Visit to a brand that sells motion parts online to small builders of routers, labellers and feeders. They want a two-phase stepping motor of 1.8° a step, to pair with the driver they already sell: 100 V class, 4 A a phase. We'd ship 30,000 a year.

**What it must do**
- Hold 6.4 N m without a time limit at 40 °C, bolted to a metal plate, and turn at 3,000 rpm unloaded.
- Carry 200 N sideways at the shaft's tip and 60 N along the shaft, either way, in any attitude.
- IP43 once mounted.

**What it must fit**
- NEMA 34 face: 73 mm pilot 1.5 mm high, four M5 screws on a 69.6 mm square, put in from the motor's side. The body stays inside 86 mm square.
- 14 mm h7 shaft, 30 mm out from the mounting face, with a 5 x 5 x 25 mm key.
- At most 110 mm behind the mounting face. Where the cable leaves, up to 12 mm may stand out on one side.
- At most 3.3 kg, which keeps it in their cheaper parcel band.
- Their 7 mm four-core cable and four-pole plug of 4.2 mm pitch. The machine's earth wire comes with an M4 ring terminal.

**Returns**
These eat their margin. Cartons land on the shaft end, and buyers lift motors by the cable. It should survive a 0.8 m drop in its carton and being hung by its cable.

**Money**
They'll pay about €60, so we need a factory cost near €45.

Our shop has presses, casting, moulding, machining, grinding, sheet metal, winding, painting and assembly. Regular suppliers cover forging, sintering, extrusion, plating, springs, bearings, magnets, cable and circuit boards.

**Design reasoning**

## What the step, the shaft and the parcel ask

Two phases give four switching states for each rotor tooth, so 1.8° needs 360 / (4 x 1.8) = 50 teeth. At 3,000 rpm the field in the iron alternates at 50 x 50 = 2,500 Hz. Solid cores would brake themselves with eddy currents, so all the working iron is 0.5 mm sheet.

The 200 N at the tip acts 38 mm ahead of the front bearing's middle, and the bearings stand 77 mm apart. The front one carries 200 x 115 / 77 = 299 N and the rear one 99 N. For strength I take 7 N m at the shaft, a little more than the motor should give before it slips. Hung by its cable, the motor pulls with about 28 N.

## Two magnets inside 110 mm

Each rotor set is a ring magnet between two toothed cores, half a tooth pitch apart. I estimate that two sets hold 6.7 N m when hot. One set would hold about half of that, which fails. A third set adds 29 mm and makes the motor 125.5 mm long, which also fails. One set with doubled cores would spread the same 1,480 mm² magnet face over twice the tooth length, so the teeth would work at a weaker field.

Two sets it is: four cores of 13 mm and two 3 mm magnets, 58 mm in all, in a 64 mm stator. The two middle cores are turned over. The tooth pattern sits 1.8° off the locating tab, so turning a core over shifts it by 3.6°, and one sheet shape serves both polarities.

A housing tube round the stator would hide the sheets, but a 3 mm wall leaves only 80 mm of iron across. The painted stack is therefore the body, 85.5 mm square. Its scooped corners leave 6.5 mm round each mounting hole's centre, so M5 heads pass from behind.

## A gap of 0.07 mm

Torque depends on a small air gap: a 52.06 mm rotor in a 52.2 mm bore. Locating the end castings on the stack's punched and painted outside would spend that gap on errors. Both castings centre in the honed bore instead, on 52.18 mm spigots turned with their bearing seats. The rotor is ground true to its journals.

Under the side load the 20 mm shaft bows about 0.002 mm between the bearings (M L² / 15.6 E I, with 7.6 N m and 77 mm). Bearing play, fits and magnetic pull come on top, so a free gap isn't shown.

## Eight poles and their copper

The stator has eight poles with six teeth each, at 6.9° pitch. Every pole carries 30 turns of 0.75 mm wire, and four coils in series make a phase of 0.8 ohm at 20 °C. Both phases lose 2 x 4² x 0.8 = 26 W when cold. With the copper at 100 °C a phase has about 1.05 ohm, and the loss is 2 x 4² x 1.05 = 34 W. The wire carries 9 A/mm², which is high, so the heat has to leave through the stack and the flange into the machine's plate. The magnets are a 150 °C grade.

Polyester liners cover the slots, and a moulded nylon insulator covers each end. Sixteen coil ends could be spliced and sleeved by hand. At €45 I prefer a ring-shaped circuit board that drops over all of them and makes the series links.

## Iron, castings and shaft at this price

Both end pieces could be milled from plate, but most of each blank would become chips. At 30,000 a year, A380 die castings pay, and the lathe touches only the fits and faces. The pair weighs about 0.28 kg. In iron it would weigh about 0.74 kg and take the motor past 3.3 kg.

The stator and rotor sheets are M400-50A, stamped and interlocked in the die, which saves gluing. Laser seams along the scoops stiffen the stator pack for honing.

The shaft is 303 stainless, because a magnetic shaft would short the magnets. The cores press on a straight knurl. Bending peaks at the inner end of the keyway, at about 27 MPa (5.6 N m on 205 mm³). At 7 N m the key bears on its seat at about 24 MPa.

Four M4 x 80 screws enter from the front and take 6.8 mm of thread in the rear bracket. At 3 kN each and a friction of 0.15, on a radius of about 40 mm, the clamped joint resists 72 N m.

## Thrust, and a carton on its end

Two 6202 bearings fit over the 14 mm shaft on 15 mm journals. Their static capacity is more than ten times the 299 N. They slide in the castings, and three nested wave washers behind the rear one push the rotor forward with about 3 x 43 = 129 N. The worst inward load is 60 N of thrust plus 10 N of rotor weight.

If the carton lands on the shaft, the shaft moves 0.4 mm and its end meets the bracket's floor. The blow then goes from shaft to casting and not through the balls. The washers are then at their rated height, with 60 N each.

## A cable that will be used as a handle

A grommet alone would pass a pull on to the solder. Here two ribs in the outlet and two on a clamp beneath it close to 5.4 mm on the 7 mm sheath. The grommet behind them only seals.

A stiff cable leaving upward would need its bend above the 12 mm limit. The leads turn inside the outlet and the cable leaves forward, lying low over the stator. The earth screw sits in a recess in a rear corner, so neither it nor the ring terminal passes the rear face.

## Closing it, and opening it again

1. Liners and insulators go into the stator, then the coils are wound and the board is soldered on. The grommet is already on the leads.
2. Cores and bearings are pressed on the shaft, with the magnets glued between the cores. The magnets are bought unmagnetised, so the rotor is ground and cleaned without attracting chips.
3. The bracket lies on its back and takes shim, washers, stator, rotor and flange. The tie screws close it, and the whole motor is then magnetised.
4. The earth screw goes in from behind. Grommet, clamp, outlet and plug follow from above, then key and label.

Four holes in the pilot reach the front bearing's outer ring, so that it can be pushed out. A magnetised rotor snaps to the bore, so the seller should swap returned motors and leave the opening to us.

## Against the customer's list

- **Step:** met, 200 a turn.
- **Holding torque:** to be tested. The estimate of 6.7 N m hot leaves only 5% in hand, and must be worked out for the widest gap the limits allow.
- **3,000 rpm unloaded:** to be tested on their 100 V, 4 A driver. Running torque is the trade-off: I estimate 4.8 N m up to 400 rpm and 2 N m at 1,000. Buyers must size an axis on those figures.
- **Continuous holding at 40 °C:** to be tested, because of the high current density; the copper's temperature has to be calculated first.
- **Size:** met. It is 96.5 mm long (limit 110) and 85.6 mm wide over the label (86). The outlet stands 10.2 mm above the body and the cable, as drawn, just over 11 (12).
- **Mass:** met, 2.9 kg against 3.3.
- **Face, shaft, key, cable, plug and earth:** met: 73 x 1.5 mm pilot, 5.6 mm holes on 69.6 mm, 14 h7 shaft 30 mm out, 5 x 5 x 25 key, 7 mm cable, 4.2 mm plug, M4 earth screw.
- **200 N sideways:** met for strength. With 15 MPa of shear from 7 N m, and both tripled for the keyway's notch, the 27 MPa become √(81² + 3 x 45²) = 112 MPa; 303 endures about 240. The front bearing takes 299 N of 3,750. The air gap stays open.
- **60 N along the shaft:** met outward: 60 + 10 + 129 = 199 N on the front bearing, which may take about 1,900. Inward it is carried too, but the shaft isn't held still in every motor. With tolerances at the wrong end the preload falls below 70 N and the shaft yields, by an estimated 0.4 mm at most. The shim must be chosen to each motor's measured depth.
- **Drop, and hanging by the cable:** to be tested. The outlet's screws sit behind the gripping ribs, so the grip depends on the outlet's stiffness, still to be calculated.
- **IP43:** to be tested. There is no shaft seal, so the machine's plate must cover the front.
- **€45:** not costed; parts and work must still be priced. Die castings, one rotor sheet shape for both polarities, interlocked packs and the board serve it.
- **Air gap:** the limits on bore, spigots and rotor use up most of 0.07 mm, so these sizes must be gauged, and summed with bearing play, bow and magnetic pull before release.

design.py (build123d, millimetres) builds the pieces and their assembly, and ends with product, the parts list, where each made piece names the folder of its shop programs. Its other words: bodies: what moves as one, the first standing still; joins: how the copies of a body hold; joints: a tree, each at 0 in the pose drawn; flexible: thin and springy; cables: drawn only; order: each copy with the way it comes from, and how far; show: about six seconds of the product at work; stands: false if it is held, hung or bolted down; mounted: what a wall, door or bench holds; in_place: wound, tied or threaded where it sits; carries: the load of its use; yearly: how many are made in a year; spec: the ratings, loads, sizes and flows of such a product; drives: what moves each axis; tools: tool points with their payload; tolerances: datums, sizes and fits that matter, by piece. Part 1 of 2:

FILE: design.py
"""Two-phase hybrid stepping motor, 86 mm frame, two stacks: 1.8 degrees a step, 4 A, 6.4 N m."""

import math

from build123d import *


# In the motor's pieces z runs from the mounting face toward the rear, and y is up.

# Frame
FRAME = 85.5
LENGTH = 96.5
LOBE_WIDTH = 56.6
LOBE_R = 4.75
SCOOP_R = 6
TIE_X, TIE_Y = 76, 47
TIE_D, TIE_PITCH = 4, 0.7
TIE_LENGTH = 80
TIE_HOLE, TIE_HEAD = 4.5, (8, 3.1)
TIE_THREAD_DEPTH, TIE_DRILL_DEPTH = 9, 11.5

# Front flange
MOUNT_SQUARE, MOUNT_HOLE = 69.6, 5.6  # NEMA 34
PILOT_D, PILOT_HEIGHT = 73, 1.5  # NEMA 34
FLANGE_LENGTH = 12.5
EAR_THICKNESS, EAR_R = 7, 6
HEAD_SEAT_D, HEAD_SEAT_DEPTH, HEAD_SEAT_MOUTH = 9, 3.3, 5
SECTOR_INNER_R, SECTOR_OUTER_R, SECTOR_DEPTH, SECTOR_SPOKE, SECTOR_CORNER_R = 18.3, 28, 0.6, 6.5, 1.2
SHAFT_HOLE = 18
NOTCH_SPAN, NOTCH_WIDTH, NOTCH_R = 22, 5.6, 0.9
PUSH_CIRCLE, PUSH_HOLE = 34, 3.3  # holes that end on the front bearing's outer ring, so that it can be pushed out
FLANGE_ROOM, FLANGE_FLOOR = 38.5, 3  # apothem and floor of the room for the coil ends

# Both castings
STOCK = 0.5
SEAT_STOCK = 0.25
FLANGE_DRAFT, FLANGE_CORE_DRAFT = 1.5, 3
BRACKET_DRAFT, BRACKET_CORE_DRAFT = 1.1, 2.3
SHALLOW_DRAFT = 10
CAST_FILLET = 1
ROOM_CORNER_R = 3
HUB_D = 40.5
RIB_WIDTH = 4.6
SPIGOT_LENGTH, SPIGOT_PLAY = 2, 0.02
SPIGOT_SINK, SPIGOT_SINK_WIDTH, SPIGOT_ROOT_R = 0.5, 2, 0.4  # the root's radius lies below the stator face, clear of the stack's sharp bore
FRONT_RELIEF_D, REAR_RELIEF_D, RELIEF_DEPTH = 28, 9, 1  # the rear floor is the stop for the shaft's end
LOBE_CORE_D = 5
LEAD_IN, EDGE = 0.5, 0.3

# Stator
SHEET = 0.5
STATOR_SHEETS = 128
STACK = STATOR_SHEETS * SHEET
STACK_END = FLANGE_LENGTH + STACK
POLES, POLE_TEETH, POLE_TOOTH_ANGLE = 8, 6, 6.9
POLE_ANGLE = 360 / POLES
BORE_D = 52.2
YOKE = 37.5  # apothem of the yoke's inside
NECK, SHOE_BACK = 10, 29.4  # 1.4 T in the necks at 4 A
SLOT_MOUTH, SLOT_R = 3.5, 1.2
STATOR_GAP = (1.95, 1.3, 1.3)  # between two teeth: width at the tips, at the root, depth

# Interlocks: the die presses each sheet's half-sheared pegs into the one before; a pack starts with an end sheet that has holes in their place
PIT_D, PIT_DEPTH, PEG_GRIP = 1.5, 0.25, 0.02
STATOR_PEGS, ROTOR_PEGS = (40, 8), (19, 4)  # radius and count

# Insulation
LINER, LINER_PLAY, LINER_END_PLAY = 0.19, 0.05, 0.5
LINER_LENGTH = STACK - 2 * LINER_END_PLAY
LINER_MOUTH = SLOT_MOUTH - 0.5  # its lips stand over the shoes' edges, and pass a needle of 2.4
SKIRT, SKIRT_PLAY, SKIRT_WALL = 4, 0.06, 1  # the skirts go inside the liners and lap them by 3.5
SKIRT_INSET = LINER_PLAY + LINER + SKIRT_PLAY
INSULATION = SKIRT_INSET + SKIRT_WALL
SADDLE, SADDLE_R = 1, 0.8
INSULATOR_BORE = 55
FRONT_RIM_HEIGHT, REAR_RIM_HEIGHT, RIM_WALL = 5.5, 8, 1.2
RIM_FACE = YOKE - INSULATION
GUARD_FACE, GUARD_WALL, GUARD_WIDTH = 30.65, 1.25, 20.4  # a flat cheek, wider than the coil
WIRE_SLOT, WIRE_BOSS = 0.75, 3  # slots that pinch the coil's ends and hold them upright under the board's holes
POST_CIRCLE, POST_ANGLE, POST_D = 76, 20, 2.6
PIN_D, PIN_HEIGHT = 2, 3.7  # the pins pilot the board 1.5 before it meets the wires
MOULD_DRAFT = 1

# Winding: 30 turns a pole, four poles in series, 0.8 ohm and about 7.7 mH a phase
WIRE_D, ENAMEL, WIRE_PITCH = 0.75, 0.015, 0.86
LAYERS, LAYER_TURNS = 5, 6
FIRST_LIFT, NESTED_RISE, CROSSED_RISE = 0.4, 0.66, 0.9  # each layer lies in the grooves of the one below, and crosses it at the rear corners
LAYER_CLIMB = (0.15, 0.1, 0.5)  # a layer's last turn climbs along the cheek: its rear run starts later, lies higher and ends further out
FIRST_LANE = GUARD_FACE + FIRST_LIFT
WIRE_JOG, WIRE_JOG_R, WIRE_TAIL = 2.2, 1, 1

# Connection board, 2.6 above the end turns; the leads are soldered in and cropped to 1.5 before it is fitted
BOARD_THICKNESS, BOARD_APOTHEM, BOARD_BORE, BOARD_CORNER_R = 1.2, 38, 56, 3
BOARD_Z = STACK_END + REAR_RIM_HEIGHT
BOARD_BACK = BOARD_Z + BOARD_THICKNESS
WIRE_HOLE, LEAD_HOLE, PIN_HOLE = 1.15, 1.2, 2.1
LEAD_PADS = {name: (3 * k - 4.5, 34) for k, name in enumerate(("B+", "A+", "A-", "B-"))}

# Rotor
AIR_GAP = 0.07
ROTOR_D = BORE_D - 2 * AIR_GAP
ROTOR_TEETH = 50
ROTOR_GAP = (1.95, 1.2, 1.5)
TOOTH_OFFSET = 90 / ROTOR_TEETH  # a quarter pitch from the tab: a core that is turned over lies half a pitch off
CORE_BORE = 20
CORE_SEAT_D = CORE_BORE + 0.02  # as turned; a straight knurl raises it to 20.2 under the cores, for a press fit in their punched bores
CORE_SHEETS = 26
CORE = CORE_SHEETS * SHEET
MAGNET_D, MAGNET_BORE, MAGNET = 48, 20.4, 3
ROTOR_Z = 15.2  # 0.7 clear of the front hub and 1.3 of the rear one
ROTOR_END = ROTOR_Z + 4 * CORE + 2 * MAGNET
GROOVE_WIDTH, GROOVE_FLOOR = 4, 8.7
TAB_WIDTH, TAB_TIP = 3.88, 8.9  # the tab finds the tooth; a blade of the pressing fixture lines it up, and the knurl keeps it so

# Bearings 6202 and their preload
BEARING_BORE, BEARING_D, BEARING_WIDTH, INNER_RING_D = 15, 35, 11, 21.4
BEARING = f"deep groove ball bearing 6202-2Z C3, {BEARING_BORE} x {BEARING_D} x {BEARING_WIDTH}"
BALL_D, BALL_CIRCLE, SHIELD_GAP = 6, 25, 0.25
JOURNAL_D = BEARING_BORE + 0.005  # k5; it takes 7 um of the C3 bearing's mean clearance of 18, and 12 when hot
SEAT_D = BEARING_D + 0.01  # H6
FRONT_BEARING_Z = 2.5
REAR_BEARING_Z = 79.5  # both bearings stop on shoulders of the shaft
WAVE_D, WAVE_BORE, WAVE_SHEET = 34.6, 29, 0.4
WAVE_WASHERS, WAVE_FREE, WAVE_HEIGHT = 3, 2.7, 1.7  # nested closed rings, free and fitted; they hold the rotor forward against the rated thrust and its weight
SHIM_D, SHIM_BORE, SHIM = 34.7, 28, 0.3  # it keeps the washers' crests off the aluminium
WAVE_Z = REAR_BEARING_Z + BEARING_WIDTH
REAR_SEAT_Z = WAVE_Z + WAVE_HEIGHT + (WAVE_WASHERS - 1) * WAVE_SHEET + SHIM
END_STOP = 0.4  # pushed in so far, the shaft meets the bracket's floor, with the washers at their rated height; the stack is built to height within 0.25

# Shaft
SHAFT_D, SHAFT_OUT = 14, 30
KEY_SIDE, KEY_LENGTH, KEYWAY_DEPTH = 5, 25, 3  # DIN 6885 B
KEYWAY_WIDTH = KEY_SIDE - 0.03  # P9, tight
KEY_SETBACK = 0.5
CENTRE_D, CENTRE_CONE_D, CENTRE_DEPTH = 2, 4.25, 4  # DIN 332 A
JOURNAL_Z = FRONT_BEARING_Z - 1
COLLAR_D, COLLAR_Z = 21.3, FRONT_BEARING_Z + BEARING_WIDTH
SHAFT_END = REAR_SEAT_Z - END_STOP
UNDERCUT_WIDTH, UNDERCUT_DEPTH = 1.1, 0.2

# Limits that keep the air gap, the fits and the end play
SEAT_LIMITS, KEYWAY_LIMITS = (0, 0.016), (-0.042, -0.012)  # H6 and P9
SPIGOT_LIMITS = (0, 0.03)  # a push fit in the honed bore
SPIGOT_POSITION, PILOT_POSITION = 0.025, 0.05  # to the bearing seat
GROUND_POSITION = 0.01  # of the rotor's rim and the output end, to the journals
SHOULDER_PLACE = 0.03

# Rear bracket
BRACKET_EDGE_R = 1.5
BRACKET_ROOM, BRACKET_FLOOR = 39, 93.5
LEAD_NOTCH_WIDTH, LEAD_NOTCH_LENGTH = 14.2, 15.9

# Earth terminal, sunk in a lower corner of the rear face, in the far end of a tie screw's thread
EARTH_AT, EARTH_Z = Vector(TIE_X / 2, -TIE_Y / 2), LENGTH - 5
EARTH_SEAT_R, EARTH_WALL, EARTH_DRAFT = 5, 2, 5
EARTH_SCREW_LENGTH = 6
LOCK_WASHER_D, LOCK_WASHER_WIDTH, LOCK_WASHER = 7.6, 1.5, 0.9  # DIN 127 B

# Lead outlet, cord clamp and grommet: z is up from the bracket's top, y runs back from its front edge
FOOT_WIDTH, FOOT_FRONT, FOOT_REAR, FOOT_HEIGHT, FOOT_CORNER_R = 30, -1.2, 18, 1.5, 1
HOOD_WIDTH, HOOD_REAR, HOOD_HEIGHT = 26, 17, 10.2
ROOF_WIDTH, EAVES_HEIGHT = 16, 5.6
ROOF_END, ROOF_REAR_HEIGHT, ROOF_EDGE_R = 10.5, 7.8, 0.7
HOOD_WALL = 1.4
NOSE_D, NOSE_LENGTH, NOSE_BORE, NOSE_HEIGHT, NOSE_EDGE_R = 9.4, 3.5, 7.1, 4.8, 0.4
OUTLET_SCREW_SPAN, OUTLET_SCREW_Y, OUTLET_SCREW_SEAT = 23, 8.5, 2.2
SCREW_POCKET, SCREW_SEAT_D = 6.6, 6
OUTLET_SCREW_D, OUTLET_SCREW_PITCH, OUTLET_SCREW_LENGTH, OUTLET_SCREW_HOLE = 2.5, 0.45, 6, 2.9
LIP_WIDTH, LIP_FRONT, LIP_REAR, LIP, LIP_SQUEEZE, LIP_ROOM = 16.4, 7.2, 16.3, 1, 0.2, 0.2
BUNG_DEPTH, BUNG_INSET = 3.4, 0.75
BEAD_WIDTH, BEAD_SQUEEZE = 1.6, 0.25  # it seals against the notch and the stator's end
WELL_WIDTH, WELL_FRONT, WELL_DEPTH = 8.8, 10, 0.7  # room for the leads' bends
SLEEVE_D = 7  # the sheath of a four-core cable, in which the leads are bedded
JAW_YS, JAW_WALL, JAW_GAP, JAW_R = (2.1, 5.1), 1.2, 5.4, 4.5  # two pairs of hollow jaws, which the outlet's screws draw 0.8 into the sheath from each side
JAW_WIDTH, JAW_PLAY = 12, 1.2  # their horns stay so far apart
CLAMP_WIDTH, CLAMP_FRONT, CLAMP_REAR, CLAMP_PLATE, CLAMP_KEEL, CLAMP_PLAY = 21, 0.4, 6.6, 1.3, 1.6, 0.2
LEAD_D, LEAD_BEND_R = 1.5, 4.5
LEAD_GRIP_D, LEAD_GRIP_PITCH, LEAD_GRIP_Y = 1.2, 2.2, BOARD_BACK - STACK_END + LEAD_BEND_R  # tight holes seal the leads
LEAD_GRIPS = {name: ((1.5 - k) * LEAD_GRIP_PITCH, LEAD_GRIP_Y) for k, name in enumerate(LEAD_PADS)}

# Rating label
LABEL_LENGTH, LABEL_HEIGHT, LABEL_THICKNESS, LABEL_R, LABEL_Z = 32, 23, 0.1, 0.5, 45.3

# Four-pole cable plug of the 4.2 mm series
PLUG_PITCH, PLUG_SIDE, PLUG_BODY, PLUG_NOSE, PLUG_SILO = 4.2, 9.6, 10, 9.6, 3.6
PLUG_AT = Vector(-54, 104, PLUG_SIDE / 2)

# The sleeve runs forward over the stator and down its left side: points and headings in the product
SLEEVE_START, SLEEVE_END = 7.5, -22  # in the outlet, and before the plug
SLEEVE_WAY = [
    ((-6, 53, 93), (-0.5, -0.85, 0.1)),
    ((-22, 31, 90.5), (-0.8, -0.5, -0.25)),
    ((-44, 24, 78), (-0.75, -0.05, -0.65)),
    ((PLUG_AT.X, 28, 42), (0, 0.2, -1)),
    ((PLUG_AT.X, 60, PLUG_AT.Z), (0, 1, 0)),
]

STANDING = (Align.CENTER, Align.CENTER, Align.MIN)
HANGING = (Align.CENTER, Align.CENTER, Align.MAX)


def slope(degrees):
    return math.tan(math.radians(degrees))


def level(z):
    return Plane.XY.offset(z)


def half_section(*points):
    """A section of (radius, z) points, to be revolved about z."""
    with BuildSketch(Plane.XZ) as section:
        Polygon(*points, align=None)
    return section.sketch


def disc(z, d):
    with BuildSketch(level(z)) as outline:
        Circle(d / 2)
    return outline.sketch


def drafted(sketch, to, angle, edge_r=0):
    """A level sketch extruded to the height given, with its sides leaning in by the draft angle and its far edge rounded."""
    bodies = []
    for face in sketch.faces():
        base = Plane(face.center(), z_dir=(0, 0, to - face.center().Z))
        with BuildPart() as body:
            extrude(face, amount=abs(to - base.origin.Z), dir=base.z_dir)
            draft(body.faces().filter_by(Plane.XY, reverse=True), base, angle)
            if edge_r:
                fillet(body.edges().filter_by_position(Axis.Z, to - 0.01, to + 0.01), edge_r)
        bodies.append(body.part)
    return bodies


def body_outline(z):
    """The square with its four corners scooped out for the mounting screws."""
    with BuildSketch(level(z)) as outline:
        Rectangle(FRAME, LOBE_WIDTH)
        Rectangle(LOBE_WIDTH, FRAME)
        fillet(outline.vertices().sort_by_distance((0, 0, 0))[-8:], LOBE_R)
        fillet(outline.vertices().sort_by_distance((0, 0, 0))[:4], SCOOP_R)
    return outline.sketch


def octagon(z, apothem, corner_r):
    with BuildSketch(level(z)) as outline:
        RegularPolygon(apothem, POLES, major_radius=False, rotation=POLE_ANGLE / 2)
        fillet(outline.vertices(), corner_r)
    return outline.sketch


def slot_corners(inset=0.0):
    """The five corners of the winding slot on +y, from the right pole shoe round to the left one."""
    sin, cos = math.sin(math.radians(POLE_ANGLE / 2)), math.cos(math.radians(POLE_ANGLE / 2))
    neck, shoe, yoke = NECK / 2 + inset, SHOE_BACK + inset, YOKE - inset
    right = [((shoe * sin - neck) / cos, shoe), (yoke * sin - neck * cos, yoke * cos + neck * sin)]
    return [*right, (0, yoke / cos), *[(-x, y) for x, y in reversed(right)]]


def slot_outline(inset):
    with BuildSketch() as slot:
        Polygon(*slot_corners(inset), align=None)
        fillet(slot.vertices(), max(SLOT_R - inset, EDGE))
    return slot.sketch


def winding_slots(inset=0.0):
    """All eight slots, each with its mouth to the bore."""
    with BuildSketch() as slots:
        with PolarLocations(0, POLES, POLE_ANGLE / 2):
            add(slot_outline(inset))
        with PolarLocations(BORE_D / 2, POLES, POLE_ANGLE / 2):
            Rectangle(YOKE - BORE_D / 2, SLOT_MOUTH)
    return slots.sketch


def tooth_gap(tip_r, gap, way):
    """Corners of the gap between two teeth on +x, from just clear of the tips; way: 1 in a bore, -1 on a rim."""
    wide, narrow, depth = gap
    clear = 0.2
    mouth = wide + (wide - narrow) * clear / depth
    near, far = tip_r - way * clear, tip_r + way * depth
    return [(near, -mouth / 2), (far, -narrow / 2), (far, narrow / 2), (near, mouth / 2)]


def stator_gap_angles():
    return [pole * POLE_ANGLE + (k - POLE_TEETH / 2) * POLE_TOOTH_ANGLE for pole in range(POLES) for k in range(1, POLE_TEETH)]


def coil_room(apothem, mouth, floor, hub_end, angle):
    """For a casting: the room for the coil ends, and the hub that stands in it with a rib under each pole."""
    flare = abs(hub_end - floor) * slope(angle)
    with BuildSketch(level(floor)) as star:
        Circle(HUB_D / 2 + flare)
        with PolarLocations(0, POLES // 2, angular_range=180):
            Rectangle(BORE_D + 2 * (STOCK + flare), RIB_WIDTH + 2 * flare)
        fillet(star.vertices(), CAST_FILLET / 2 + flare)
    hub = drafted(star.sketch, hub_end, angle)
    with BuildPart() as room:
        add(drafted(octagon(mouth, apothem, ROOM_CORNER_R), floor, angle))
        add(hub, mode=Mode.SUBTRACT)
        fillet(room.edges().filter_by_position(Axis.Z, floor - 0.01, floor + 0.01), CAST_FILLET)
    return room.part, hub


def lobe_cores(z, tie_core_d=0):
    """Cored holes: in the four lobes without a screw, and as leads for the tie screws' drill."""
    with BuildSketch(level(z)) as cores:
        with GridLocations(TIE_Y, TIE_X, 2, 2):
            Circle(LOBE_CORE_D / 2)
        if tie_core_d:
            with GridLocations(TIE_X, TIE_Y, 2, 2):
                Circle(tie_core_d / 2)
    return cores.sketch


def face_cut(face, way):
    """What the lathe takes from a casting's stator side, leaving the spigot; way points toward the stator."""
    r, end, far = (BORE_D - SPIGOT_PLAY) / 2, face + way * SPIGOT_LENGTH, face + way * 2 * SPIGOT_LENGTH
    root, sink_r = face - way * SPIGOT_SINK, r + SPIGOT_SINK_WIDTH
    with BuildSketch(Plane.XZ) as cut:
        Polygon((0, end), (r - LEAD_IN, end), (r, end - way * LEAD_IN), (r, root), (sink_r, root), (sink_r, face), (FRAME, face), (FRAME, far), (0, far), align=None)
        fillet(cut.vertices().sort_by_distance((r, root, 0))[0], SPIGOT_ROOT_R)
    return cut.sketch


def seat_cut(mouth, floor):
    """A bearing seat with its lead-in."""
    r, lead = SEAT_D / 2, math.copysign(LEAD_IN, floor - mouth)
    return half_section((0, mouth), (r + LEAD_IN, mouth), (r, mouth + lead), (r, floor), (0, floor))


def flange_casting():
    back, hub_end, seat_floor = FLANGE_LENGTH + STOCK, FLANGE_LENGTH + SPIGOT_LENGTH + STOCK, FRONT_BEARING_Z + STOCK
    room, hub = coil_room(FLANGE_ROOM, back, FLANGE_FLOOR, hub_end, FLANGE_CORE_DRAFT)
    with BuildSketch(level(-STOCK)) as plate:
        RectangleRounded(FRAME, FRAME, EAR_R)
    with BuildSketch(level(-PILOT_HEIGHT)) as sectors:
        Circle(SECTOR_OUTER_R)
        Circle(SECTOR_INNER_R, mode=Mode.SUBTRACT)
        for angle in (45, -45):
            Rectangle(PILOT_D, SECTOR_SPOKE, rotation=angle, mode=Mode.SUBTRACT)
        fillet([corner for corner in sectors.vertices() if abs(corner.Y) > 1], SECTOR_CORNER_R)
    with BuildSketch(level(-PILOT_HEIGHT)) as opening:
        Circle(SHAFT_HOLE / 2)
        Rectangle(NOTCH_SPAN, NOTCH_WIDTH)
        Rectangle(NOTCH_WIDTH, NOTCH_SPAN)
        fillet(opening.vertices(), NOTCH_R)
    with BuildPart() as casting:
        add(drafted(plate.sketch, EAR_THICKNESS, FLANGE_DRAFT))
        add(drafted(body_outline(-STOCK), back, FLANGE_DRAFT))
        add(drafted(disc(-STOCK, PILOT_D + 2 * STOCK), -PILOT_HEIGHT, SHALLOW_DRAFT))
        add(hub)
        add(room, mode=Mode.SUBTRACT)
        add(drafted(disc(hub_end, SEAT_D - 2 * SEAT_STOCK), seat_floor, FLANGE_CORE_DRAFT, CAST_FILLET), mode=Mode.SUBTRACT)
        add(drafted(disc(seat_floor, FRONT_RELIEF_D), FRONT_BEARING_Z - RELIEF_DEPTH, SHALLOW_DRAFT, CAST_FILLET), mode=Mode.SUBTRACT)
        add(drafted(sectors.sketch, SECTOR_DEPTH - PILOT_HEIGHT, SHALLOW_DRAFT), mode=Mode.SUBTRACT)
        add(drafted(opening.sketch, FRONT_BEARING_Z, 2 * FLANGE_CORE_DRAFT), mode=Mode.SUBTRACT)
        add(drafted(lobe_cores(back, TIE_HOLE - STOCK), FLANGE_FLOOR, FLANGE_CORE_DRAFT, CAST_FILLET), mode=Mode.SUBTRACT)
    return casting.part


def make_front_flange():
    with BuildPart() as flange:
        add(flange_casting())
        r = PILOT_D / 2
        revolve(half_section((r - EDGE, -PILOT_HEIGHT), (r, EDGE - PILOT_HEIGHT), (r, 0), (FRAME, 0), (FRAME, -PILOT_HEIGHT)), Axis.Z, mode=Mode.SUBTRACT)
        revolve(face_cut(FLANGE_LENGTH, 1), Axis.Z, mode=Mode.SUBTRACT)
        revolve(seat_cut(FLANGE_LENGTH + SPIGOT_LENGTH, FRONT_BEARING_Z), Axis.Z, mode=Mode.SUBTRACT)
        with GridLocations(MOUNT_SQUARE, MOUNT_SQUARE, 2, 2):
            Hole(MOUNT_HOLE / 2)
        with GridLocations(TIE_X, TIE_Y, 2, 2):
            Hole(TIE_HOLE / 2)
        with BuildSketch():  # seats for the tie screws' heads, open to the sides
            with GridLocations(TIE_X, TIE_Y, 2, 2):
                Circle(HEAD_SEAT_D / 2)
            with GridLocations(FRAME, TIE_Y, 2, 2):
                Rectangle(HEAD_SEAT_D, HEAD_SEAT_MOUTH)
        extrude(amount=HEAD_SEAT_DEPTH, mode=Mode.SUBTRACT)
        with BuildSketch(level(-PILOT_HEIGHT)):
            with PolarLocations(PUSH_CIRCLE / 2, 4, 45):
                Circle(PUSH_HOLE / 2)
        extrude(amount=PILOT_HEIGHT + FLANGE_FLOOR, mode=Mode.SUBTRACT)
    return flange.part


def lead_notch(start):
    """Corners of the bracket's lead notch, across and back from its front edge."""
    right = [(LEAD_NOTCH_WIDTH / 2 - y * slope(FLANGE_CORE_DRAFT), y) for y in (start, LEAD_NOTCH_LENGTH)]
    return [*right, *[(-x, y) for x, y in reversed(right)]]


def earth_seat():
    """The cast step for the earth screw and the host's ring terminal, open to the side and to the scoop."""
    with BuildSketch(level(EARTH_Z)) as seat:
        with Locations(EARTH_AT + Vector(EARTH_SEAT_R, -EARTH_SEAT_R)):
            RectangleRounded(4 * EARTH_SEAT_R, 4 * EARTH_SEAT_R, EARTH_SEAT_R)
    with BuildPart() as step:
        add(drafted(seat.sketch, LENGTH, -EARTH_DRAFT))
        fillet(step.edges().group_by(Axis.Z)[0], CAST_FILLET)
    return step.part


def bracket_casting():
    front, hub_end, seat_floor = STACK_END - STOCK, STACK_END - SPIGOT_LENGTH - STOCK, REAR_SEAT_Z - STOCK
    room, hub = coil_room(BRACKET_ROOM, front, BRACKET_FLOOR, hub_end, BRACKET_CORE_DRAFT)
    with BuildPart() as backing:  # the wall behind the earth seat
        add(drafted(Pos(EARTH_AT) * disc(BRACKET_FLOOR + STOCK, 2 * (EARTH_SEAT_R + EARTH_WALL)), EARTH_Z - EARTH_WALL, EARTH_DRAFT))
        extrude(octagon(0, BRACKET_ROOM + STOCK, ROOM_CORNER_R), amount=LENGTH, mode=Mode.INTERSECT)
    with BuildPart() as casting:
        add(drafted(body_outline(front), LENGTH, BRACKET_DRAFT, BRACKET_EDGE_R))
        add(hub)
        add(room, mode=Mode.SUBTRACT)
        add(backing.part)
        add(earth_seat(), mode=Mode.SUBTRACT)
        add(drafted(disc(hub_end, SEAT_D - 2 * SEAT_STOCK), seat_floor, BRACKET_CORE_DRAFT, CAST_FILLET), mode=Mode.SUBTRACT)
        add(drafted(disc(seat_floor, REAR_RELIEF_D), REAR_SEAT_Z + RELIEF_DEPTH, SHALLOW_DRAFT, CAST_FILLET), mode=Mode.SUBTRACT)
        add(drafted(lobe_cores(front), BRACKET_FLOOR, BRACKET_CORE_DRAFT, CAST_FILLET), mode=Mode.SUBTRACT)
        with BuildSketch(Plane((0, FRAME / 2, STACK_END), x_dir=(1, 0, 0), z_dir=(0, -1, 0))) as notch:
            Polygon(*lead_notch(-STOCK), align=None)
            fillet(notch.vertices().group_by(Axis.Y)[-1], CAST_FILLET)
        extrude(amount=FRAME / 2 - YOKE, mode=Mode.SUBTRACT)
    return casting.part


# The motor in the product, and the outlet on the bracket's drafted top
MOTOR = Plane((0, 0, FRAME / 2), x_dir=(-1, 0, 0), z_dir=(0, 1, 0)).location
OUTLET = Location((0, STACK_END, FRAME - STOCK * slope(BRACKET_DRAFT)), (-BRACKET_DRAFT, 0, 0))
OUTLET_SCREWS = [(side * OUTLET_SCREW_SPAN / 2, OUTLET_SCREW_Y) for side in (-1, 1)]
OUTLET_THREADS = [MOTOR.inverse() * OUTLET * Pos(x, y) for x, y in OUTLET_SCREWS]


def make_rear_bracket():
    with BuildPart() as bracket:
        add(bracket_casting())
        revolve(face_cut(STACK_END, -1), Axis.Z, mode=Mode.SUBTRACT)
        revolve(seat_cut(STACK_END - SPIGOT_LENGTH, REAR_SEAT_Z), Axis.Z, mode=Mode.SUBTRACT)
        with Locations((0, 0, STACK_END)), GridLocations(TIE_X, TIE_Y, 2, 2):
            Cylinder(TIE_D / 2, TIE_THREAD_DEPTH, align=STANDING, mode=Mode.SUBTRACT)
            Cylinder((TIE_D - TIE_PITCH) / 2, TIE_DRILL_DEPTH, align=STANDING, mode=Mode.SUBTRACT)
        with Locations(EARTH_AT + Vector(0, 0, LENGTH)):
            Hole(TIE_D / 2, LENGTH - STACK_END)
        with Locations(*OUTLET_THREADS):
            Hole(OUTLET_SCREW_D / 2, OUTLET_SCREW_LENGTH)
    return bracket.part


def stator_blank():
    with BuildPart() as lamination:
        with BuildSketch():
            add(body_outline(0))
            Circle(BORE_D / 2, mode=Mode.SUBTRACT)
            add(winding_slots(), mode=Mode.SUBTRACT)
            with Locations(*[Rot(Z=angle) for angle in stator_gap_angles()]):
                Polygon(*tooth_gap(BORE_D / 2, STATOR_GAP, 1), align=None, mode=Mode.SUBTRACT)
            for spacing in ((TIE_X, TIE_Y), (TIE_Y, TIE_X)):  # eight holes let the sheets be stacked a quarter turn apart
                with GridLocations(*spacing, 2, 2):
                    Circle(TIE_HOLE / 2, mode=Mode.SUBTRACT)
        extrude(amount=SHEET)
    return lamination.part


def rotor_blank():
    with BuildPart() as lamination:
        with BuildSketch():
            Circle(ROTOR_D / 2)
            with PolarLocations(0, ROTOR_TEETH, 90 + TOOTH_OFFSET):
                Polygon(*reversed(tooth_gap(ROTOR_D / 2, ROTOR_GAP, -1)), align=None, mode=Mode.SUBTRACT)
            Circle(CORE_BORE / 2, mode=Mode.SUBTRACT)
            with Locations((0, TAB_TIP)):
                Rectangle(TAB_WIDTH, TAB_WIDTH, align=(Align.CENTER, Align.MIN))
        extrude(amount=SHEET)
    return lamination.part


def interlocked(blank, pegs):
    """A sheet with a pit below and a peg above at each interlock."""
    with BuildPart() as lamination:
        add(blank)
        with PolarLocations(*pegs):
            Cylinder(PIT_D / 2, PIT_DEPTH, align=STANDING, mode=Mode.SUBTRACT)
            with Locations((0, 0, SHEET)):
                Cylinder((PIT_D + PEG_GRIP) / 2, PIT_DEPTH, align=STANDING)
    return lamination.part


def end_sheet(blank, pegs, tip_r, way):
    """A pack's end sheet: holes for the pegs, and a lead-in on the teeth for the rotor's way into the bore; way as for the gaps."""
    with BuildPart() as lamination:
        add(blank)
        with PolarLocations(*pegs):
            Hole(PIT_D / 2)
        near, far = tip_r - way * EDGE, tip_r + way * EDGE
        revolve(half_section((near, SHEET - 2 * EDGE), (far, SHEET), (near, SHEET)), Axis.Z, mode=Mode.SUBTRACT)
    return lamination.part


def make_stator_lamination():
    return interlocked(stator_blank(), STATOR_PEGS)


def make_stator_end_lamination():
    return end_sheet(stator_blank(), STATOR_PEGS, BORE_D / 2, 1)


def make_rotor_lamination():
    return interlocked(rotor_blank(), ROTOR_PEGS)


def make_rotor_end_lamination():
    return end_sheet(rotor_blank(), ROTOR_PEGS, ROTOR_D / 2, -1)


def centre_hole(end, way):
    cone, point = (CENTRE_CONE_D - CENTRE_D) / 2 / slope(30), CENTRE_DEPTH + CENTRE_D / 2 / slope(59)
    return half_section(*[(r, end + way * depth) for r, depth in ((0, 0), (CENTRE_CONE_D / 2, 0), (CENTRE_D / 2, cone), (CENTRE_D / 2, CENTRE_DEPTH), (0, point))])


def make_shaft():
    tip, c = -SHAFT_OUT, LEAD_IN
    out, journal, collar, seat = SHAFT_D / 2, JOURNAL_D / 2, COLLAR_D / 2, CORE_SEAT_D / 2
    with BuildPart() as shaft:
        revolve(half_section(
            (0, tip), (out - c, tip), (out, tip + c), (out, JOURNAL_Z), (journal, JOURNAL_Z + c), (journal, COLLAR_Z), (collar, COLLAR_Z),
            (collar, ROTOR_Z), (seat, ROTOR_Z), (seat, REAR_BEARING_Z - 2 * c), (seat - EDGE, REAR_BEARING_Z), (journal, REAR_BEARING_Z),
            (journal, SHAFT_END - c), (journal - c, SHAFT_END), (0, SHAFT_END)), Axis.Z)
        for end, way in ((tip, 1), (SHAFT_END, -1)):
            revolve(centre_hole(end, way), Axis.Z, mode=Mode.SUBTRACT)
        for z, r in ((COLLAR_Z - UNDERCUT_WIDTH, journal), (ROTOR_Z, seat), (REAR_BEARING_Z, journal)):
            with BuildSketch(level(z)):
                Circle(collar + 1)
                Circle(r - UNDERCUT_DEPTH, mode=Mode.SUBTRACT)
            extrude(amount=UNDERCUT_WIDTH, mode=Mode.SUBTRACT)
        with BuildSketch(Plane((0, out - KEYWAY_DEPTH, tip), x_dir=(0, 0, 1), z_dir=(0, 1, 0))):
            SlotCenterToCenter(2 * (KEY_SETBACK + KEY_LENGTH), KEYWAY_WIDTH)
        extrude(amount=KEYWAY_DEPTH, mode=Mode.SUBTRACT)
        with Locations((0, GROOVE_FLOOR, COLLAR_Z)):  # groove for the laminations' tabs
            Box(GROOVE_WIDTH, collar, REAR_BEARING_Z - COLLAR_Z, align=(Align.CENTER, Align.MIN, Align.MIN), mode=Mode.SUBTRACT)
    return shaft.part


def ring(outside, bore, width, edge):
    with BuildPart() as part:
        Cylinder(outside / 2, width, align=STANDING)
        Hole(bore / 2)
        chamfer(part.edges().filter_by(GeomType.CIRCLE), edge)
    return part.part


def insulator_body(height):
    """Lies on the stack at z = 0: skirts inside the liners, a saddle on each pole, a rim and guards that fence the coils."""
    lean, skirt_r = (height - SADDLE) * slope(MOULD_DRAFT), SHOE_BACK + SKIRT_INSET
    with BuildPart() as skirt:
        extrude(slot_outline(SKIRT_INSET), amount=SKIRT, dir=(0, 0, -1))
        chamfer(skirt.edges().group_by(Axis.Z)[0], EDGE)  # leads it into the liner
        extrude(slot_outline(INSULATION), amount=SKIRT, dir=(0, 0, -1), mode=Mode.SUBTRACT)
        with Locations((0, skirt_r)):
            Box(SLOT_MOUTH, SLOT_MOUTH, SKIRT, align=HANGING, mode=Mode.SUBTRACT)
    with BuildPart() as rounding:  # the wire bends over round edges
        with BuildSketch(Plane.XZ.offset(-GUARD_FACE)):
            with Locations((0, SADDLE)):
                Rectangle(NECK + 2 * (INSULATION + EDGE), 2 * SADDLE_R)
            RectangleRounded(NECK + 2 * INSULATION, 2 * SADDLE, SADDLE_R, mode=Mode.SUBTRACT)
        extrude(amount=GUARD_FACE - RIM_FACE)
    with BuildPart() as rim:
        add(drafted(octagon(SADDLE, RIM_FACE + RIM_WALL, EDGE + RIM_WALL), height, MOULD_DRAFT))
        add(drafted(octagon(height, RIM_FACE + lean, EDGE + lean), SADDLE, MOULD_DRAFT), mode=Mode.SUBTRACT)
    with BuildSketch(level(SADDLE)) as guards:
        with PolarLocations(GUARD_FACE - GUARD_WALL / 2, POLES):
            RectangleRounded(GUARD_WALL, GUARD_WIDTH, EDGE)
    with BuildPart() as insulator:
        with BuildSketch():
            add(octagon(0, RIM_FACE + RIM_WALL, EDGE + RIM_WALL))
            add(winding_slots(INSULATION), mode=Mode.SUBTRACT)
            add(octagon(0, GUARD_FACE, EDGE))
            Circle(INSULATOR_BORE / 2, mode=Mode.SUBTRACT)
            with PolarLocations(GUARD_FACE, POLES, POLE_ANGLE / 2):
                Rectangle(YOKE - BORE_D / 2, SLOT_MOUTH, mode=Mode.SUBTRACT)
        extrude(amount=SADDLE)
        with PolarLocations(0, POLES):
            add(rounding.part, mode=Mode.SUBTRACT)
        with PolarLocations(0, POLES, POLE_ANGLE / 2):
            add(skirt.part)
        add(rim.part)
        add(drafted(guards.sketch, height, MOULD_DRAFT))
    return insulator.part


def make_front_insulator():
    return insulator_body(FRONT_RIM_HEIGHT)


def make_rear_insulator():
    """It also has a slotted boss for each coil end, and four posts for the board."""
    start, finish = coil_ends(0)
    with BuildSketch() as bosses:
        with Locations(start, finish):
            RectangleRounded(WIRE_BOSS, WIRE_BOSS, EDGE)
    with BuildPart() as slots:  # each runs up a ramp, away from the coil
        back = WIRE_D / 2 + ENAMEL
        for end, away in ((start, Vector(0, -1)), (finish, Vector(1, 0))):
            with BuildSketch(Plane(end, x_dir=away, z_dir=away.cross(Vector(0, 0, 1)))):
                Polygon((-WIRE_JOG, 0), (SADDLE - WIRE_JOG, SADDLE), (back, SADDLE), (back, REAR_RIM_HEIGHT), (-WIRE_JOG, REAR_RIM_HEIGHT), align=None)
            extrude(amount=WIRE_SLOT / 2, both=True)
    body, holders = insulator_body(REAR_RIM_HEIGHT), drafted(bosses.sketch, REAR_RIM_HEIGHT, MOULD_DRAFT)
    with BuildPart() as insulator:
        add(body)
        with PolarLocations(0, POLES):
            add(holders)
            add(slots.part, mode=Mode.SUBTRACT)
        with PolarLocations(POST_CIRCLE / 2, 4, POST_ANGLE):
            Cone(POST_D / 2 + REAR_RIM_HEIGHT * slope(MOULD_DRAFT), POST_D / 2, REAR_RIM_HEIGHT, align=STANDING)
            with Locations((0, 0, REAR_RIM_HEIGHT)):
                Cone(PIN_D / 2, PIN_D / 2 - PIN_HEIGHT * slope(MOULD_DRAFT), PIN_HEIGHT, align=STANDING)
        chamfer(insulator.edges().group_by(Axis.Z)[-1], LEAD_IN)
    return insulator.part


def make_slot_liner():
    with BuildPart() as liner:
        with BuildSketch():
            add(slot_outline(LINER_PLAY))
            add(slot_outline(LINER_PLAY + LINER), mode=Mode.SUBTRACT)
            with Locations((0, SHOE_BACK)):
                Rectangle(LINER_MOUTH, LINER_MOUTH, mode=Mode.SUBTRACT)
        extrude(amount=LINER_LENGTH / 2, both=True)
    return liner.part


def coil_runs():
    """The wire's straight runs, as (from, to). It changes lane and layer at the rear, where both ends jog into their slots and rise through the board."""
    runs, flat_x, flat_z = [], NECK / 2 + INSULATION - SADDLE_R, STACK / 2 + SADDLE - SADDLE_R
    for layer in range(LAYERS):
        r, rear = SADDLE_R + FIRST_LIFT + layer * NESTED_RISE, flat_z + layer * (CROSSED_RISE - NESTED_RISE)
        first, step = ((LAYER_TURNS - 0.5) * WIRE_PITCH, -WIRE_PITCH) if layer % 2 else (0, WIRE_PITCH)
        for turn in range(LAYER_TURNS):
            y = first + turn * step
            late, high, out = LAYER_CLIMB if turn == LAYER_TURNS - 1 else (0, 0, 0)
            before = runs[-1][1] if runs else Vector(-flat_x, y, rear + r)
            runs += [(Vector(-flat_x - r, y, before.Z - (before.X + flat_x + r)), Vector(-flat_x - r, y, -flat_z)),
                     (Vector(-flat_x, y, -flat_z - r), Vector(flat_x, y, -flat_z - r)),
                     (Vector(flat_x + r, y, -flat_z), Vector(flat_x + r, y, rear + high - late)),
                     (Vector(flat_x - late, y + step / 2, rear + r + high), Vector(-flat_x - out, y + step / 2, rear + r + high))]

    def tail(side, away):
        """The first or last run, from the front toward the wire's end."""
        up, knee = Vector(0, 0, WIRE_JOG_R), Vector(side.X, side.Y, STACK / 2 + SADDLE + FIRST_LIFT)
        foot = knee + away * WIRE_JOG
        tip = Vector(foot.X, foot.Y, STACK / 2 + REAR_RIM_HEIGHT + BOARD_THICKNESS + WIRE_TAIL)
        return [(side, knee - up), (knee + away * WIRE_JOG_R, foot - away * WIRE_JOG_R), (foot + up, tip)]

    start, finish = tail(runs[0][1], Vector(0, -1)), tail(runs[-2][0], Vector(1, 0))
    return [*[run[::-1] for run in reversed(start)], *runs[1:-2], *finish]


def coil_ends(pole):
    """Where the start and the finish of a pole's coil pass the board. Pole 0 is on top."""
    runs = coil_runs()
    return [Vector(end.X, FIRST_LANE + end.Y).rotate(Axis.Z, pole * POLE_ANGLE) for end in (runs[0][0], runs[-1][1])]


def heading(run):
    return (run[1] - run[0]).normalized()


def bend_sizes(run, after):
    """The radius of the bend from one run to the next, and how far it moves along its axis."""
    chord = after[0] - run[1]
    return chord.dot(heading(run)), round(chord.dot(heading(run).cross(heading(after))), 6)


def quarter_turn(run, after):
    """The bend from one run to the next: an arc, or a helix where it moves sideways as well."""
    radius, traverse = bend_sizes(run, after)
    if not traverse:
        return Edge.make_tangent_arc(run[1], heading(run), after[0])
    centre = Plane(run[1] + heading(after) * radius, x_dir=-heading(after), z_dir=heading(run).cross(heading(after)) * traverse)
    return centre * Edge.make_helix(4 * abs(traverse), abs(traverse), radius, lefthand=traverse < 0)


def make_coil():
    runs = coil_runs()
    edges = [Edge.make_line(*runs[0])]
    for run, after in zip(runs, runs[1:]):
        edges += [quarter_turn(run, after), Edge.make_line(*after)]
    with BuildPart() as coil:
        with BuildSketch(Plane(runs[0][0])):
            Circle(WIRE_D / 2 + ENAMEL)
        sweep(path=Wire(edges, sequenced=True), is_frenet=True, clean=False)
    return coil.part


def make_connection_board():
    with BuildPart() as board:
        extrude(octagon(0, BOARD_APOTHEM, BOARD_CORNER_R), amount=BOARD_THICKNESS)
        Hole(BOARD_BORE / 2)
        with Locations(*[end for pole in range(POLES) for end in coil_ends(pole)]):
            Hole(WIRE_HOLE / 2)
        with Locations(*LEAD_PADS.values()):
            Hole(LEAD_HOLE / 2)
        with PolarLocations(POST_CIRCLE / 2, 4, POST_ANGLE):
            Hole(PIN_HOLE / 2)
    return board.part


def plan(z, width, front, rear, corner_r):
    """A rounded rectangle on the outlet's middle line."""
    with BuildSketch(level(z)) as outline:
        with Locations((0, (front + rear) / 2)):
            RectangleRounded(width, rear - front, corner_r)
    return outline.sketch


def hood(wall):
    """The outlet's hood with its bevelled roof and two screw pockets; with a wall, the room inside it."""
    top, side = HOOD_HEIGHT - wall, HOOD_WIDTH / 2
    falls = [((ROOF_WIDTH / 2, 0), (HOOD_HEIGHT - EAVES_HEIGHT, 0, side - ROOF_WIDTH / 2)),
             ((-ROOF_WIDTH / 2, 0), (EAVES_HEIGHT - HOOD_HEIGHT, 0, side - ROOF_WIDTH / 2)),
             ((0, ROOF_END), (0, HOOD_HEIGHT - ROOF_REAR_HEIGHT, HOOD_REAR - ROOF_END))]
    with BuildSketch(level(HOOD_HEIGHT)) as pockets:
        with Locations(*[(2 * x, y) for x, y in OUTLET_SCREWS]):
            SlotCenterToCenter(OUTLET_SCREW_SPAN, SCREW_POCKET + 2 * wall)
    with BuildSketch() as base:
        with Locations((0, (FOOT_FRONT + HOOD_REAR) / 2)):
            Rectangle(HOOD_WIDTH - 2 * wall, HOOD_REAR - FOOT_FRONT - 2 * wall)
    with BuildPart() as part:
        add(drafted(base.sketch, top, MOULD_DRAFT))
        for ridge, normal in falls:
            split(bisect_by=Plane((*ridge, HOOD_HEIGHT), z_dir=normal).offset(-wall), keep=Keep.BOTTOM)
        fillet([edge for edge in part.edges() if edge.center().Z > 1], ROOF_EDGE_R)
        add(drafted(pockets.sketch, 0 if wall else OUTLET_SCREW_SEAT, MOULD_DRAFT), mode=Mode.SUBTRACT)
    return part.part


def jaws(root, way, width):
    """Two ribs across the sheath, hollowed for it; way: 1 if they rise from the root, -1 if they hang."""
    with BuildSketch(level(root)) as ribs:
        with Locations(*[(0, y) for y in JAW_YS]):
            Rectangle(width, JAW_WALL)
    with BuildPart() as pair:
        add(drafted(ribs.sketch, NOSE_HEIGHT - way * JAW_PLAY / 2, MOULD_DRAFT))
        with Locations((0, 0, NOSE_HEIGHT + way * (JAW_R - JAW_GAP / 2))):
            Cylinder(JAW_R, 2 * HOOD_REAR, rotation=(90, 0, 0), mode=Mode.SUBTRACT)
        fillet(pair.edges().filter_by(GeomType.ELLIPSE), EDGE)  # so that they don't cut the sheath
    return pair.part


def outlet_room():
    """The hood's inside, with the upper jaws and the recess that squeezes the grommet's lip."""
    with BuildPart() as room:
        add(hood(HOOD_WALL))
        add(jaws(HOOD_HEIGHT - HOOD_WALL, -1, HOOD_WIDTH), mode=Mode.SUBTRACT)
        add(drafted(plan(0, LIP_WIDTH + 2 * LIP_ROOM, LIP_FRONT - LIP_ROOM, LIP_REAR + LIP_ROOM, FOOT_CORNER_R), LIP - LIP_SQUEEZE, MOULD_DRAFT))
    return room.part


def nose_cone(y, d, length, angle):
    """A cone on the sleeve's line that runs forward from y and narrows by the draft angle."""
    with BuildPart() as cone:
        with Locations(Plane((0, y, NOSE_HEIGHT), x_dir=(1, 0, 0), z_dir=(0, -1, 0))):
            Cone(d / 2, d / 2 - length * slope(angle), length, align=STANDING)
    return cone.part


def nose_bore():
    return nose_cone(FOOT_FRONT + 1.5 * HOOD_WALL, NOSE_BORE, NOSE_LENGTH + 3 * HOOD_WALL, -MOULD_DRAFT)


def make_lead_outlet():
    with BuildSketch() as seats:
        with Locations(*OUTLET_SCREWS):
            Circle(SCREW_SEAT_D / 2)
    with BuildPart() as outlet:
        add(drafted(plan(0, FOOT_WIDTH, FOOT_FRONT, FOOT_REAR, FOOT_CORNER_R), FOOT_HEIGHT, MOULD_DRAFT))
        add(hood(0))
        add(drafted(seats.sketch, OUTLET_SCREW_SEAT, MOULD_DRAFT))
        add(nose_cone(FOOT_FRONT + HOOD_WALL / 2, NOSE_D, NOSE_LENGTH + HOOD_WALL / 2, MOULD_DRAFT))
        add(nose_bore(), mode=Mode.SUBTRACT)
        fillet(outlet.faces().sort_by(Axis.Y)[0].edges(), NOSE_EDGE_R)
        add(outlet_room(), mode=Mode.SUBTRACT)
        with Locations(*OUTLET_SCREWS):
            Hole(OUTLET_SCREW_HOLE / 2)
    return outlet.part


def make_cord_clamp():
    """The lower jaws, on a plate that bridges the bracket's notch; its keel stiffens it and finds the notch."""
    keel_width = LEAD_NOTCH_WIDTH - 2 * (CLAMP_REAR * slope(FLANGE_CORE_DRAFT) + CLAMP_PLAY)
    with BuildSketch() as plate:
        add(plan(0, CLAMP_WIDTH, CLAMP_FRONT, CLAMP_REAR, EDGE))
        with Locations(*OUTLET_SCREWS):
            Circle(SCREW_POCKET / 2 + HOOD_WALL + CLAMP_PLAY, mode=Mode.SUBTRACT)
    with BuildPart() as clamp:
        add(drafted(plan(0, keel_width, CLAMP_FRONT, CLAMP_REAR, FOOT_CORNER_R), -CLAMP_KEEL, MOULD_DRAFT, LEAD_IN))
        add(drafted(plate.sketch, CLAMP_PLATE, MOULD_DRAFT))
        add(jaws(CLAMP_PLATE, 1, JAW_WIDTH))
        deck = clamp.faces().filter_by(Plane.XY).filter_by_position(Axis.Z, CLAMP_PLATE - 0.01, CLAMP_PLATE + 0.01)[0]
        fillet([edge for root in deck.inner_wires() for edge in root.edges()], EDGE)
    return clamp.part


def make_grommet():
    """A beaded plate that shuts the bracket's notch, and behind the cord clamp a bung round the leads with a lip that the outlet holds down."""
    with BuildPart() as grommet:
        with BuildSketch(level(-BUNG_DEPTH)) as bead:
            Polygon(*lead_notch(0), align=None)
            offset(amount=BEAD_SQUEEZE, kind=Kind.INTERSECTION)
            fillet(bead.vertices().group_by(Axis.Y)[0], 2 * BEAD_SQUEEZE + EDGE)
            fillet(bead.vertices().group_by(Axis.Y)[-1], CAST_FILLET + BEAD_SQUEEZE)
        extrude(amount=BEAD_WIDTH)
        chamfer(grommet.edges().filter_by(Plane.XY), LEAD_IN)
        with BuildSketch() as bung:
            Polygon(*lead_notch(0), align=None)
            offset(amount=-BUNG_INSET)
            Rectangle(LEAD_NOTCH_WIDTH, 2 * LIP_FRONT, mode=Mode.SUBTRACT)
            fillet(bung.vertices(), CAST_FILLET)
        extrude(amount=-BUNG_DEPTH)
        extrude(plan(0, LIP_WIDTH, LIP_FRONT, LIP_REAR, FOOT_CORNER_R), amount=LIP)
        extrude(plan(-WELL_DEPTH, WELL_WIDTH, WELL_FRONT, LEAD_GRIP_Y + LEAD_D / 2, LEAD_D / 2), amount=WELL_DEPTH + LIP, mode=Mode.SUBTRACT)
        with Locations(*LEAD_GRIPS.values()):
            Hole(LEAD_GRIP_D / 2)
    return grommet.part


def make_label():
    with BuildPart() as label:
        with BuildSketch():
            RectangleRounded(LABEL_LENGTH, LABEL_HEIGHT, LABEL_R)
        extrude(amount=LABEL_THICKNESS)
    return label.part


def make_magnet():
    return ring(MAGNET_D, MAGNET_BORE, MAGNET, 0.2)


def make_bearing_inner_ring():
    with BuildPart() as inner:
        add(ring(INNER_RING_D, BEARING_BORE, BEARING_WIDTH, EDGE))
        with Locations((0, 0, BEARING_WIDTH / 2)):
            Torus(BALL_CIRCLE / 2, BALL_D / 2 + 0.03, mode=Mode.SUBTRACT)
    return inner.part


def make_bearing_outer_ring():
    """With its shields and the track of its balls."""
    with BuildPart() as outer:
        add(ring(BEARING_D, INNER_RING_D + 2 * SHIELD_GAP, BEARING_WIDTH, EDGE))
        with Locations((0, 0, BEARING_WIDTH / 2)):
            Torus(BALL_CIRCLE / 2, BALL_D / 2)
    return outer.part


def make_wave_washer():
    def wave(d):
        rise = (WAVE_HEIGHT - WAVE_SHEET) / 2
        turns = [math.radians(angle) for angle in range(0, 360, 10)]
        return Edge.make_spline([(d / 2 * math.cos(a), d / 2 * math.sin(a), rise * (1 + math.cos(3 * a))) for a in turns], periodic=True)

    with BuildPart() as washer:
        extrude(Face.make_surface_from_curves(wave(WAVE_BORE), wave(WAVE_D)), amount=WAVE_SHEET, dir=(0, 0, 1))
    return washer.part


def make_shim():
    with BuildPart() as shim:
        Cylinder(SHIM_D / 2, SHIM, align=STANDING)
        Hole(SHIM_BORE / 2)
    return shim.part


def make_key():
    with BuildPart() as key:
        Box(KEY_LENGTH, KEY_SIDE, KEY_SIDE, align=STANDING)
        chamfer(key.edges(), EDGE)
    return key.part


def pan_screw(d, length, head_d, head_height):
    """ISO 7045, with its cross recess."""
    with BuildPart() as screw:
        with BuildSketch(Plane.XZ):
            with BuildLine():
                rim = Polyline((0, head_height), (0, -length), (0.4 * d, -length), (d / 2, 0.1 * d - length), (d / 2, 0), (head_d / 2, 0), (head_d / 2, 0.55 * head_height))
                TangentArc(rim @ 0, rim @ 1, tangent=(1, 0))
            make_face()
        revolve(axis=Axis.Z)
        for plane in (Plane.XZ, Plane.YZ):
            with BuildSketch(plane):
                Polygon((-0.55 * d, head_height), (-0.2 * d, 0.25 * head_height), (0.2 * d, 0.25 * head_height), (0.55 * d, head_height), align=None)
            extrude(amount=d / 8, both=True, mode=Mode.SUBTRACT)
    return screw.part


def make_tie_screw():
    return pan_screw(TIE_D, TIE_LENGTH, *TIE_HEAD)


def make_earth_screw():
    return pan_screw(TIE_D, EARTH_SCREW_LENGTH, *TIE_HEAD)


def make_lock_washer():
    with BuildPart() as washer:
        Cylinder(LOCK_WASHER_D / 2, LOCK_WASHER, align=STANDING)
        Hole(LOCK_WASHER_D / 2 - LOCK_WASHER_WIDTH)
        with Locations(Location((LOCK_WASHER_D / 2, 0, LOCK_WASHER / 2), (30, 0, 0))):
            Box(LOCK_WASHER_D / 2, EDGE, 4 * LOCK_WASHER, mode=Mode.SUBTRACT)
    return washer.part


def make_outlet_screw():
    return pan_screw(OUTLET_SCREW_D, OUTLET_SCREW_LENGTH, 5, 2.1)

def make_plug():
    """The leads enter at z = 0; bevelled silos and the latch key it."""
    with BuildPart() as plug:
        Box(PLUG_SIDE, PLUG_SIDE, PLUG_BODY, align=STANDING)
        with BuildSketch(level(PLUG_BODY)) as silos:
            with GridLocations(PLUG_PITCH, PLUG_PITCH, 2, 2):
                Rectangle(PLUG_SILO, PLUG_SILO)
            keyed = [face for face in silos.faces() if face.center().X * face.center().Y > 0]
            chamfer([v for face in keyed for v in face.vertices().group_by(Axis.Y)[0]], 0.8)
            with GridLocations(PLUG_PITCH, PLUG_PITCH, 2, 2):
                Rectangle(PLUG_SILO / 2, PLUG_SILO / 2, mode=Mode.SUBTRACT)
        extrude(amount=PLUG_NOSE)
        with BuildSketch(Plane.YZ):
            with Locations((PLUG_SIDE / 2, PLUG_BODY)):
                Polygon((0, -2), (1.6, -2), (1.6, -7), (2.8, -7), (2.8, 7), (2, 7), (0.6, 5), (1.6, 5), (1.6, 0), (0, 0), align=None)
        extrude(amount=PLUG_SILO / 2, both=True)
        with GridLocations(PLUG_PITCH, PLUG_PITCH, 2, 2):
            Cylinder(LEAD_D / 2 + 0.1, PLUG_BODY / 2, align=STANDING, mode=Mode.SUBTRACT)
    return plug.part


def along(z):
    return MOTOR * Pos(Z=z)


def turned_over(z):
    return along(z) * Rot(Y=180)


def core_places(core):
    """The places of a core's sheets, with its end sheet last. The two middle cores are turned over."""
    return [turned_over(CORE_Z[core] + CORE - k * SHEET) if core in SOUTH_CORES else along(CORE_Z[core] + k * SHEET) for k in range(CORE_SHEETS)]


# North core, magnet, two south cores, magnet, north core
CORE_Z = [ROTOR_Z + k * CORE + (k + 1) // 2 * MAGNET for k in range(4)]
SOUTH_CORES = (1, 2)
STACK_MIDDLE = FLANGE_LENGTH + STACK / 2
PLUG = Plane(PLUG_AT, x_dir=(-1, 0, 0), z_dir=(0, 1, 0)).location

if __name__ == "__main__":
    stator_lamination, rotor_lamination = make_stator_lamination(), make_rotor_lamination()
    coil, slot_liner, magnet = make_coil(), make_slot_liner(), make_magnet()
    inner_ring, outer_ring = make_bearing_inner_ring(), make_bearing_outer_ring()
    tie_screw, outlet_screw = make_tie_screw(), make_outlet_screw()
    rotor_end_lamination, wave_washer = make_rotor_end_lamination(), make_wave_washer()
    assembly = Compound(children=[
        MOTOR * make_front_flange(),  # Front flange-1
        MOTOR * make_rear_bracket(),  # Rear bracket-1
        *[turned_over(STACK_END - k * SHEET) * stator_lamination for k in range(STATOR_SHEETS - 1)],  # Stator lamination
        turned_over(FLANGE_LENGTH + SHEET) * make_stator_end_lamination(),  # Stator end lamination-1
        *[along(STACK_MIDDLE) * Rot(Z=(k + 0.5) * POLE_ANGLE) * slot_liner for k in range(POLES)],  # Slot liner
        turned_over(FLANGE_LENGTH) * make_front_insulator(),  # Front insulator-1
        along(STACK_END) * make_rear_insulator(),  # Rear insulator-1
        *[along(STACK_MIDDLE) * Rot(Z=k * POLE_ANGLE) * Pos(Y=FIRST_LANE) * coil for k in range(POLES)],  # Coil
        along(BOARD_Z) * make_connection_board(),  # Connection board-1
        MOTOR * make_shaft(),  # Shaft-1
        *[place * rotor_lamination for core in range(4) for place in core_places(core)[:-1]],  # Rotor lamination
        *[core_places(core)[-1] * rotor_end_lamination for core in range(4)],  # Rotor end lamination
        along(CORE_Z[0] + CORE) * magnet,  # Magnet-1
        turned_over(CORE_Z[3]) * magnet,  # Magnet-2
        Location((0, KEY_SETBACK + KEY_LENGTH / 2 - SHAFT_OUT, (FRAME + SHAFT_D) / 2 - KEYWAY_DEPTH), (0, 0, 90)) * make_key(),  # Key-1
        *[along(z) * inner_ring for z in (FRONT_BEARING_Z, REAR_BEARING_Z)],  # Bearing inner ring
        *[along(z) * outer_ring for z in (FRONT_BEARING_Z, REAR_BEARING_Z)],  # Bearing outer ring
        *[along(WAVE_Z + k * WAVE_SHEET) * wave_washer for k in range(WAVE_WASHERS)],  # Wave washer
        along(REAR_SEAT_Z - SHIM) * make_shim(),  # Shim-1
        *[turned_over(HEAD_SEAT_DEPTH) * place * Rot(Z=45) * tie_screw for place in GridLocations(TIE_X, TIE_Y, 2, 2)],  # Tie screw
        along(EARTH_Z) * Pos(EARTH_AT) * make_lock_washer(),  # Lock washer-1
        along(EARTH_Z + LOCK_WASHER) * Pos(EARTH_AT) * make_earth_screw(),  # Earth screw-1
        OUTLET * make_grommet(),  # Grommet-1
        OUTLET * make_cord_clamp(),  # Cord clamp-1
        OUTLET * make_lead_outlet(),  # Lead outlet-1
        *[OUTLET * Pos(x, y, OUTLET_SCREW_SEAT) * outlet_screw for x, y in OUTLET_SCREWS],  # Outlet screw
        Plane((FRAME / 2, LABEL_Z, FRAME / 2), x_dir=(0, 1, 0), z_dir=(1, 0, 0)).location * make_label(),  # Label-1
        PLUG * make_plug(),  # Plug-1
    ])


def copies(name, count):
    return [f"{name}-{k + 1}" for k in range(count)]


def passing(place, point, way):
    """A point of a cable and its heading there, given in the coordinates of a place."""
    at, ahead = (place * Pos(*point)).position, (place * Pos(Vector(point) + Vector(way).normalized())).position
    return ["frame", list(at), list(ahead - at)]


def from_rear(*names, travel=110):
    return {"put": list(names), "from": [0, 1, 0], "travel": travel}


def from_front(*names, travel=110):
    return {"put": list(names), "from": [0, -1, 0], "travel": travel}


def from_above(*names):
    return {"put": list(names), "from": [0, 0, 1], "travel": 20}


def pack(name, sheets, pegs_forward):
    """The die stacks a pack on its end sheet."""
    put = from_rear if pegs_forward else from_front
    return {"group": name, "steps": [{"put": sheets[-1:]}, *[put(sheet, travel=5) for sheet in reversed(sheets[:-1])]]}


def band(nominal, limits, drawn):
    """A standard fit's limits, counted from the size as drawn."""
    return [round(nominal + limit - drawn, 3) for limit in limits]


def casting_limits(face, way, floor, *more):
    """A casting's spigot, bearing seat and seat floor; way points toward the stator."""
    return {"features": [
        {"at": [(BORE_D - SPIGOT_PLAY) / 2, 0, face + way * SPIGOT_LENGTH / 2], "size": list(SPIGOT_LIMITS), "position": SPIGOT_POSITION},
        {"at": [SEAT_D / 2, 0, (face + floor) / 2], "size": band(BEARING_D, SEAT_LIMITS, SEAT_D)},
        {"at": [SEAT_D / 2 - LEAD_IN, 0, floor], "place": SHOULDER_PLACE}, *more]}


def tooth_tip(d, angle):
    return list(Vector(d / 2, 0, (SHEET - EDGE) / 2).rotate(Axis.Z, angle))


shaft_limits = {"features": [
    *[{"at": [JOURNAL_D / 2, 0, z + BEARING_WIDTH / 2], "size": "js5"} for z in (FRONT_BEARING_Z, REAR_BEARING_Z)],  # k5 on the bearing's bore
    {"at": [SHAFT_D / 2, 0, 0], "size": "h7", "position": GROUND_POSITION},
    {"at": [0, (SHAFT_D - KEYWAY_DEPTH) / 2, KEY_SETBACK + KEY_LENGTH - SHAFT_OUT], "d": KEYWAY_WIDTH, "size": band(KEY_SIDE, KEYWAY_LIMITS, KEYWAY_WIDTH)},
    *[{"at": [(JOURNAL_D + CORE_SEAT_D) / 4, 0, z], "place": SHOULDER_PLACE} for z in (COLLAR_Z, REAR_BEARING_Z)],
    {"at": [REAR_RELIEF_D / 2, 0, SHAFT_END], "place": SHOULDER_PLACE}]}
honed_bore = {"features": [{"at": tooth_tip(BORE_D, POLE_TOOTH_ANGLE / 2), "size": "H6"}]}  # gauged on the honed stack
ground_rim = {"features": [{"at": tooth_tip(ROTOR_D, 90 - TOOTH_OFFSET), "size": "js5", "position": GROUND_POSITION}]}  # gauged on the ground rotor, from its journals

stator_sheets = [*copies("Stator lamination", STATOR_SHEETS - 1), "Stator end lamination-1"]
cores = [[*copies("Rotor lamination", (k + 1) * (CORE_SHEETS - 1))[1 - CORE_SHEETS:], f"Rotor end lamination-{k + 1}"] for k in range(4)]
rotor_sheets, magnets = [sheet for core in cores for sheet in core], copies("Magnet", 2)
coils, liners = copies("Coil", POLES), copies("Slot liner", POLES)

LEADS = {"B+": ("red", 1, -1), "A+": ("orange", 1, 1), "A-": ("blue", -1, 1), "B-": ("yellow", -1, -1)}  # colour and place in the sleeve
sleeve = {"d": SLEEVE_D, "finish": "black rubber", "through": [
    passing(OUTLET, (0, SLEEVE_START, NOSE_HEIGHT), (0, -1, 0)),
    passing(OUTLET, (0, FOOT_FRONT - NOSE_LENGTH, NOSE_HEIGHT), (0, -1, 0)),
    *[passing(Location(), point, way) for point, way in SLEEVE_WAY],
    passing(PLUG, (0, 0, SLEEVE_END), (0, 0, 1))]}
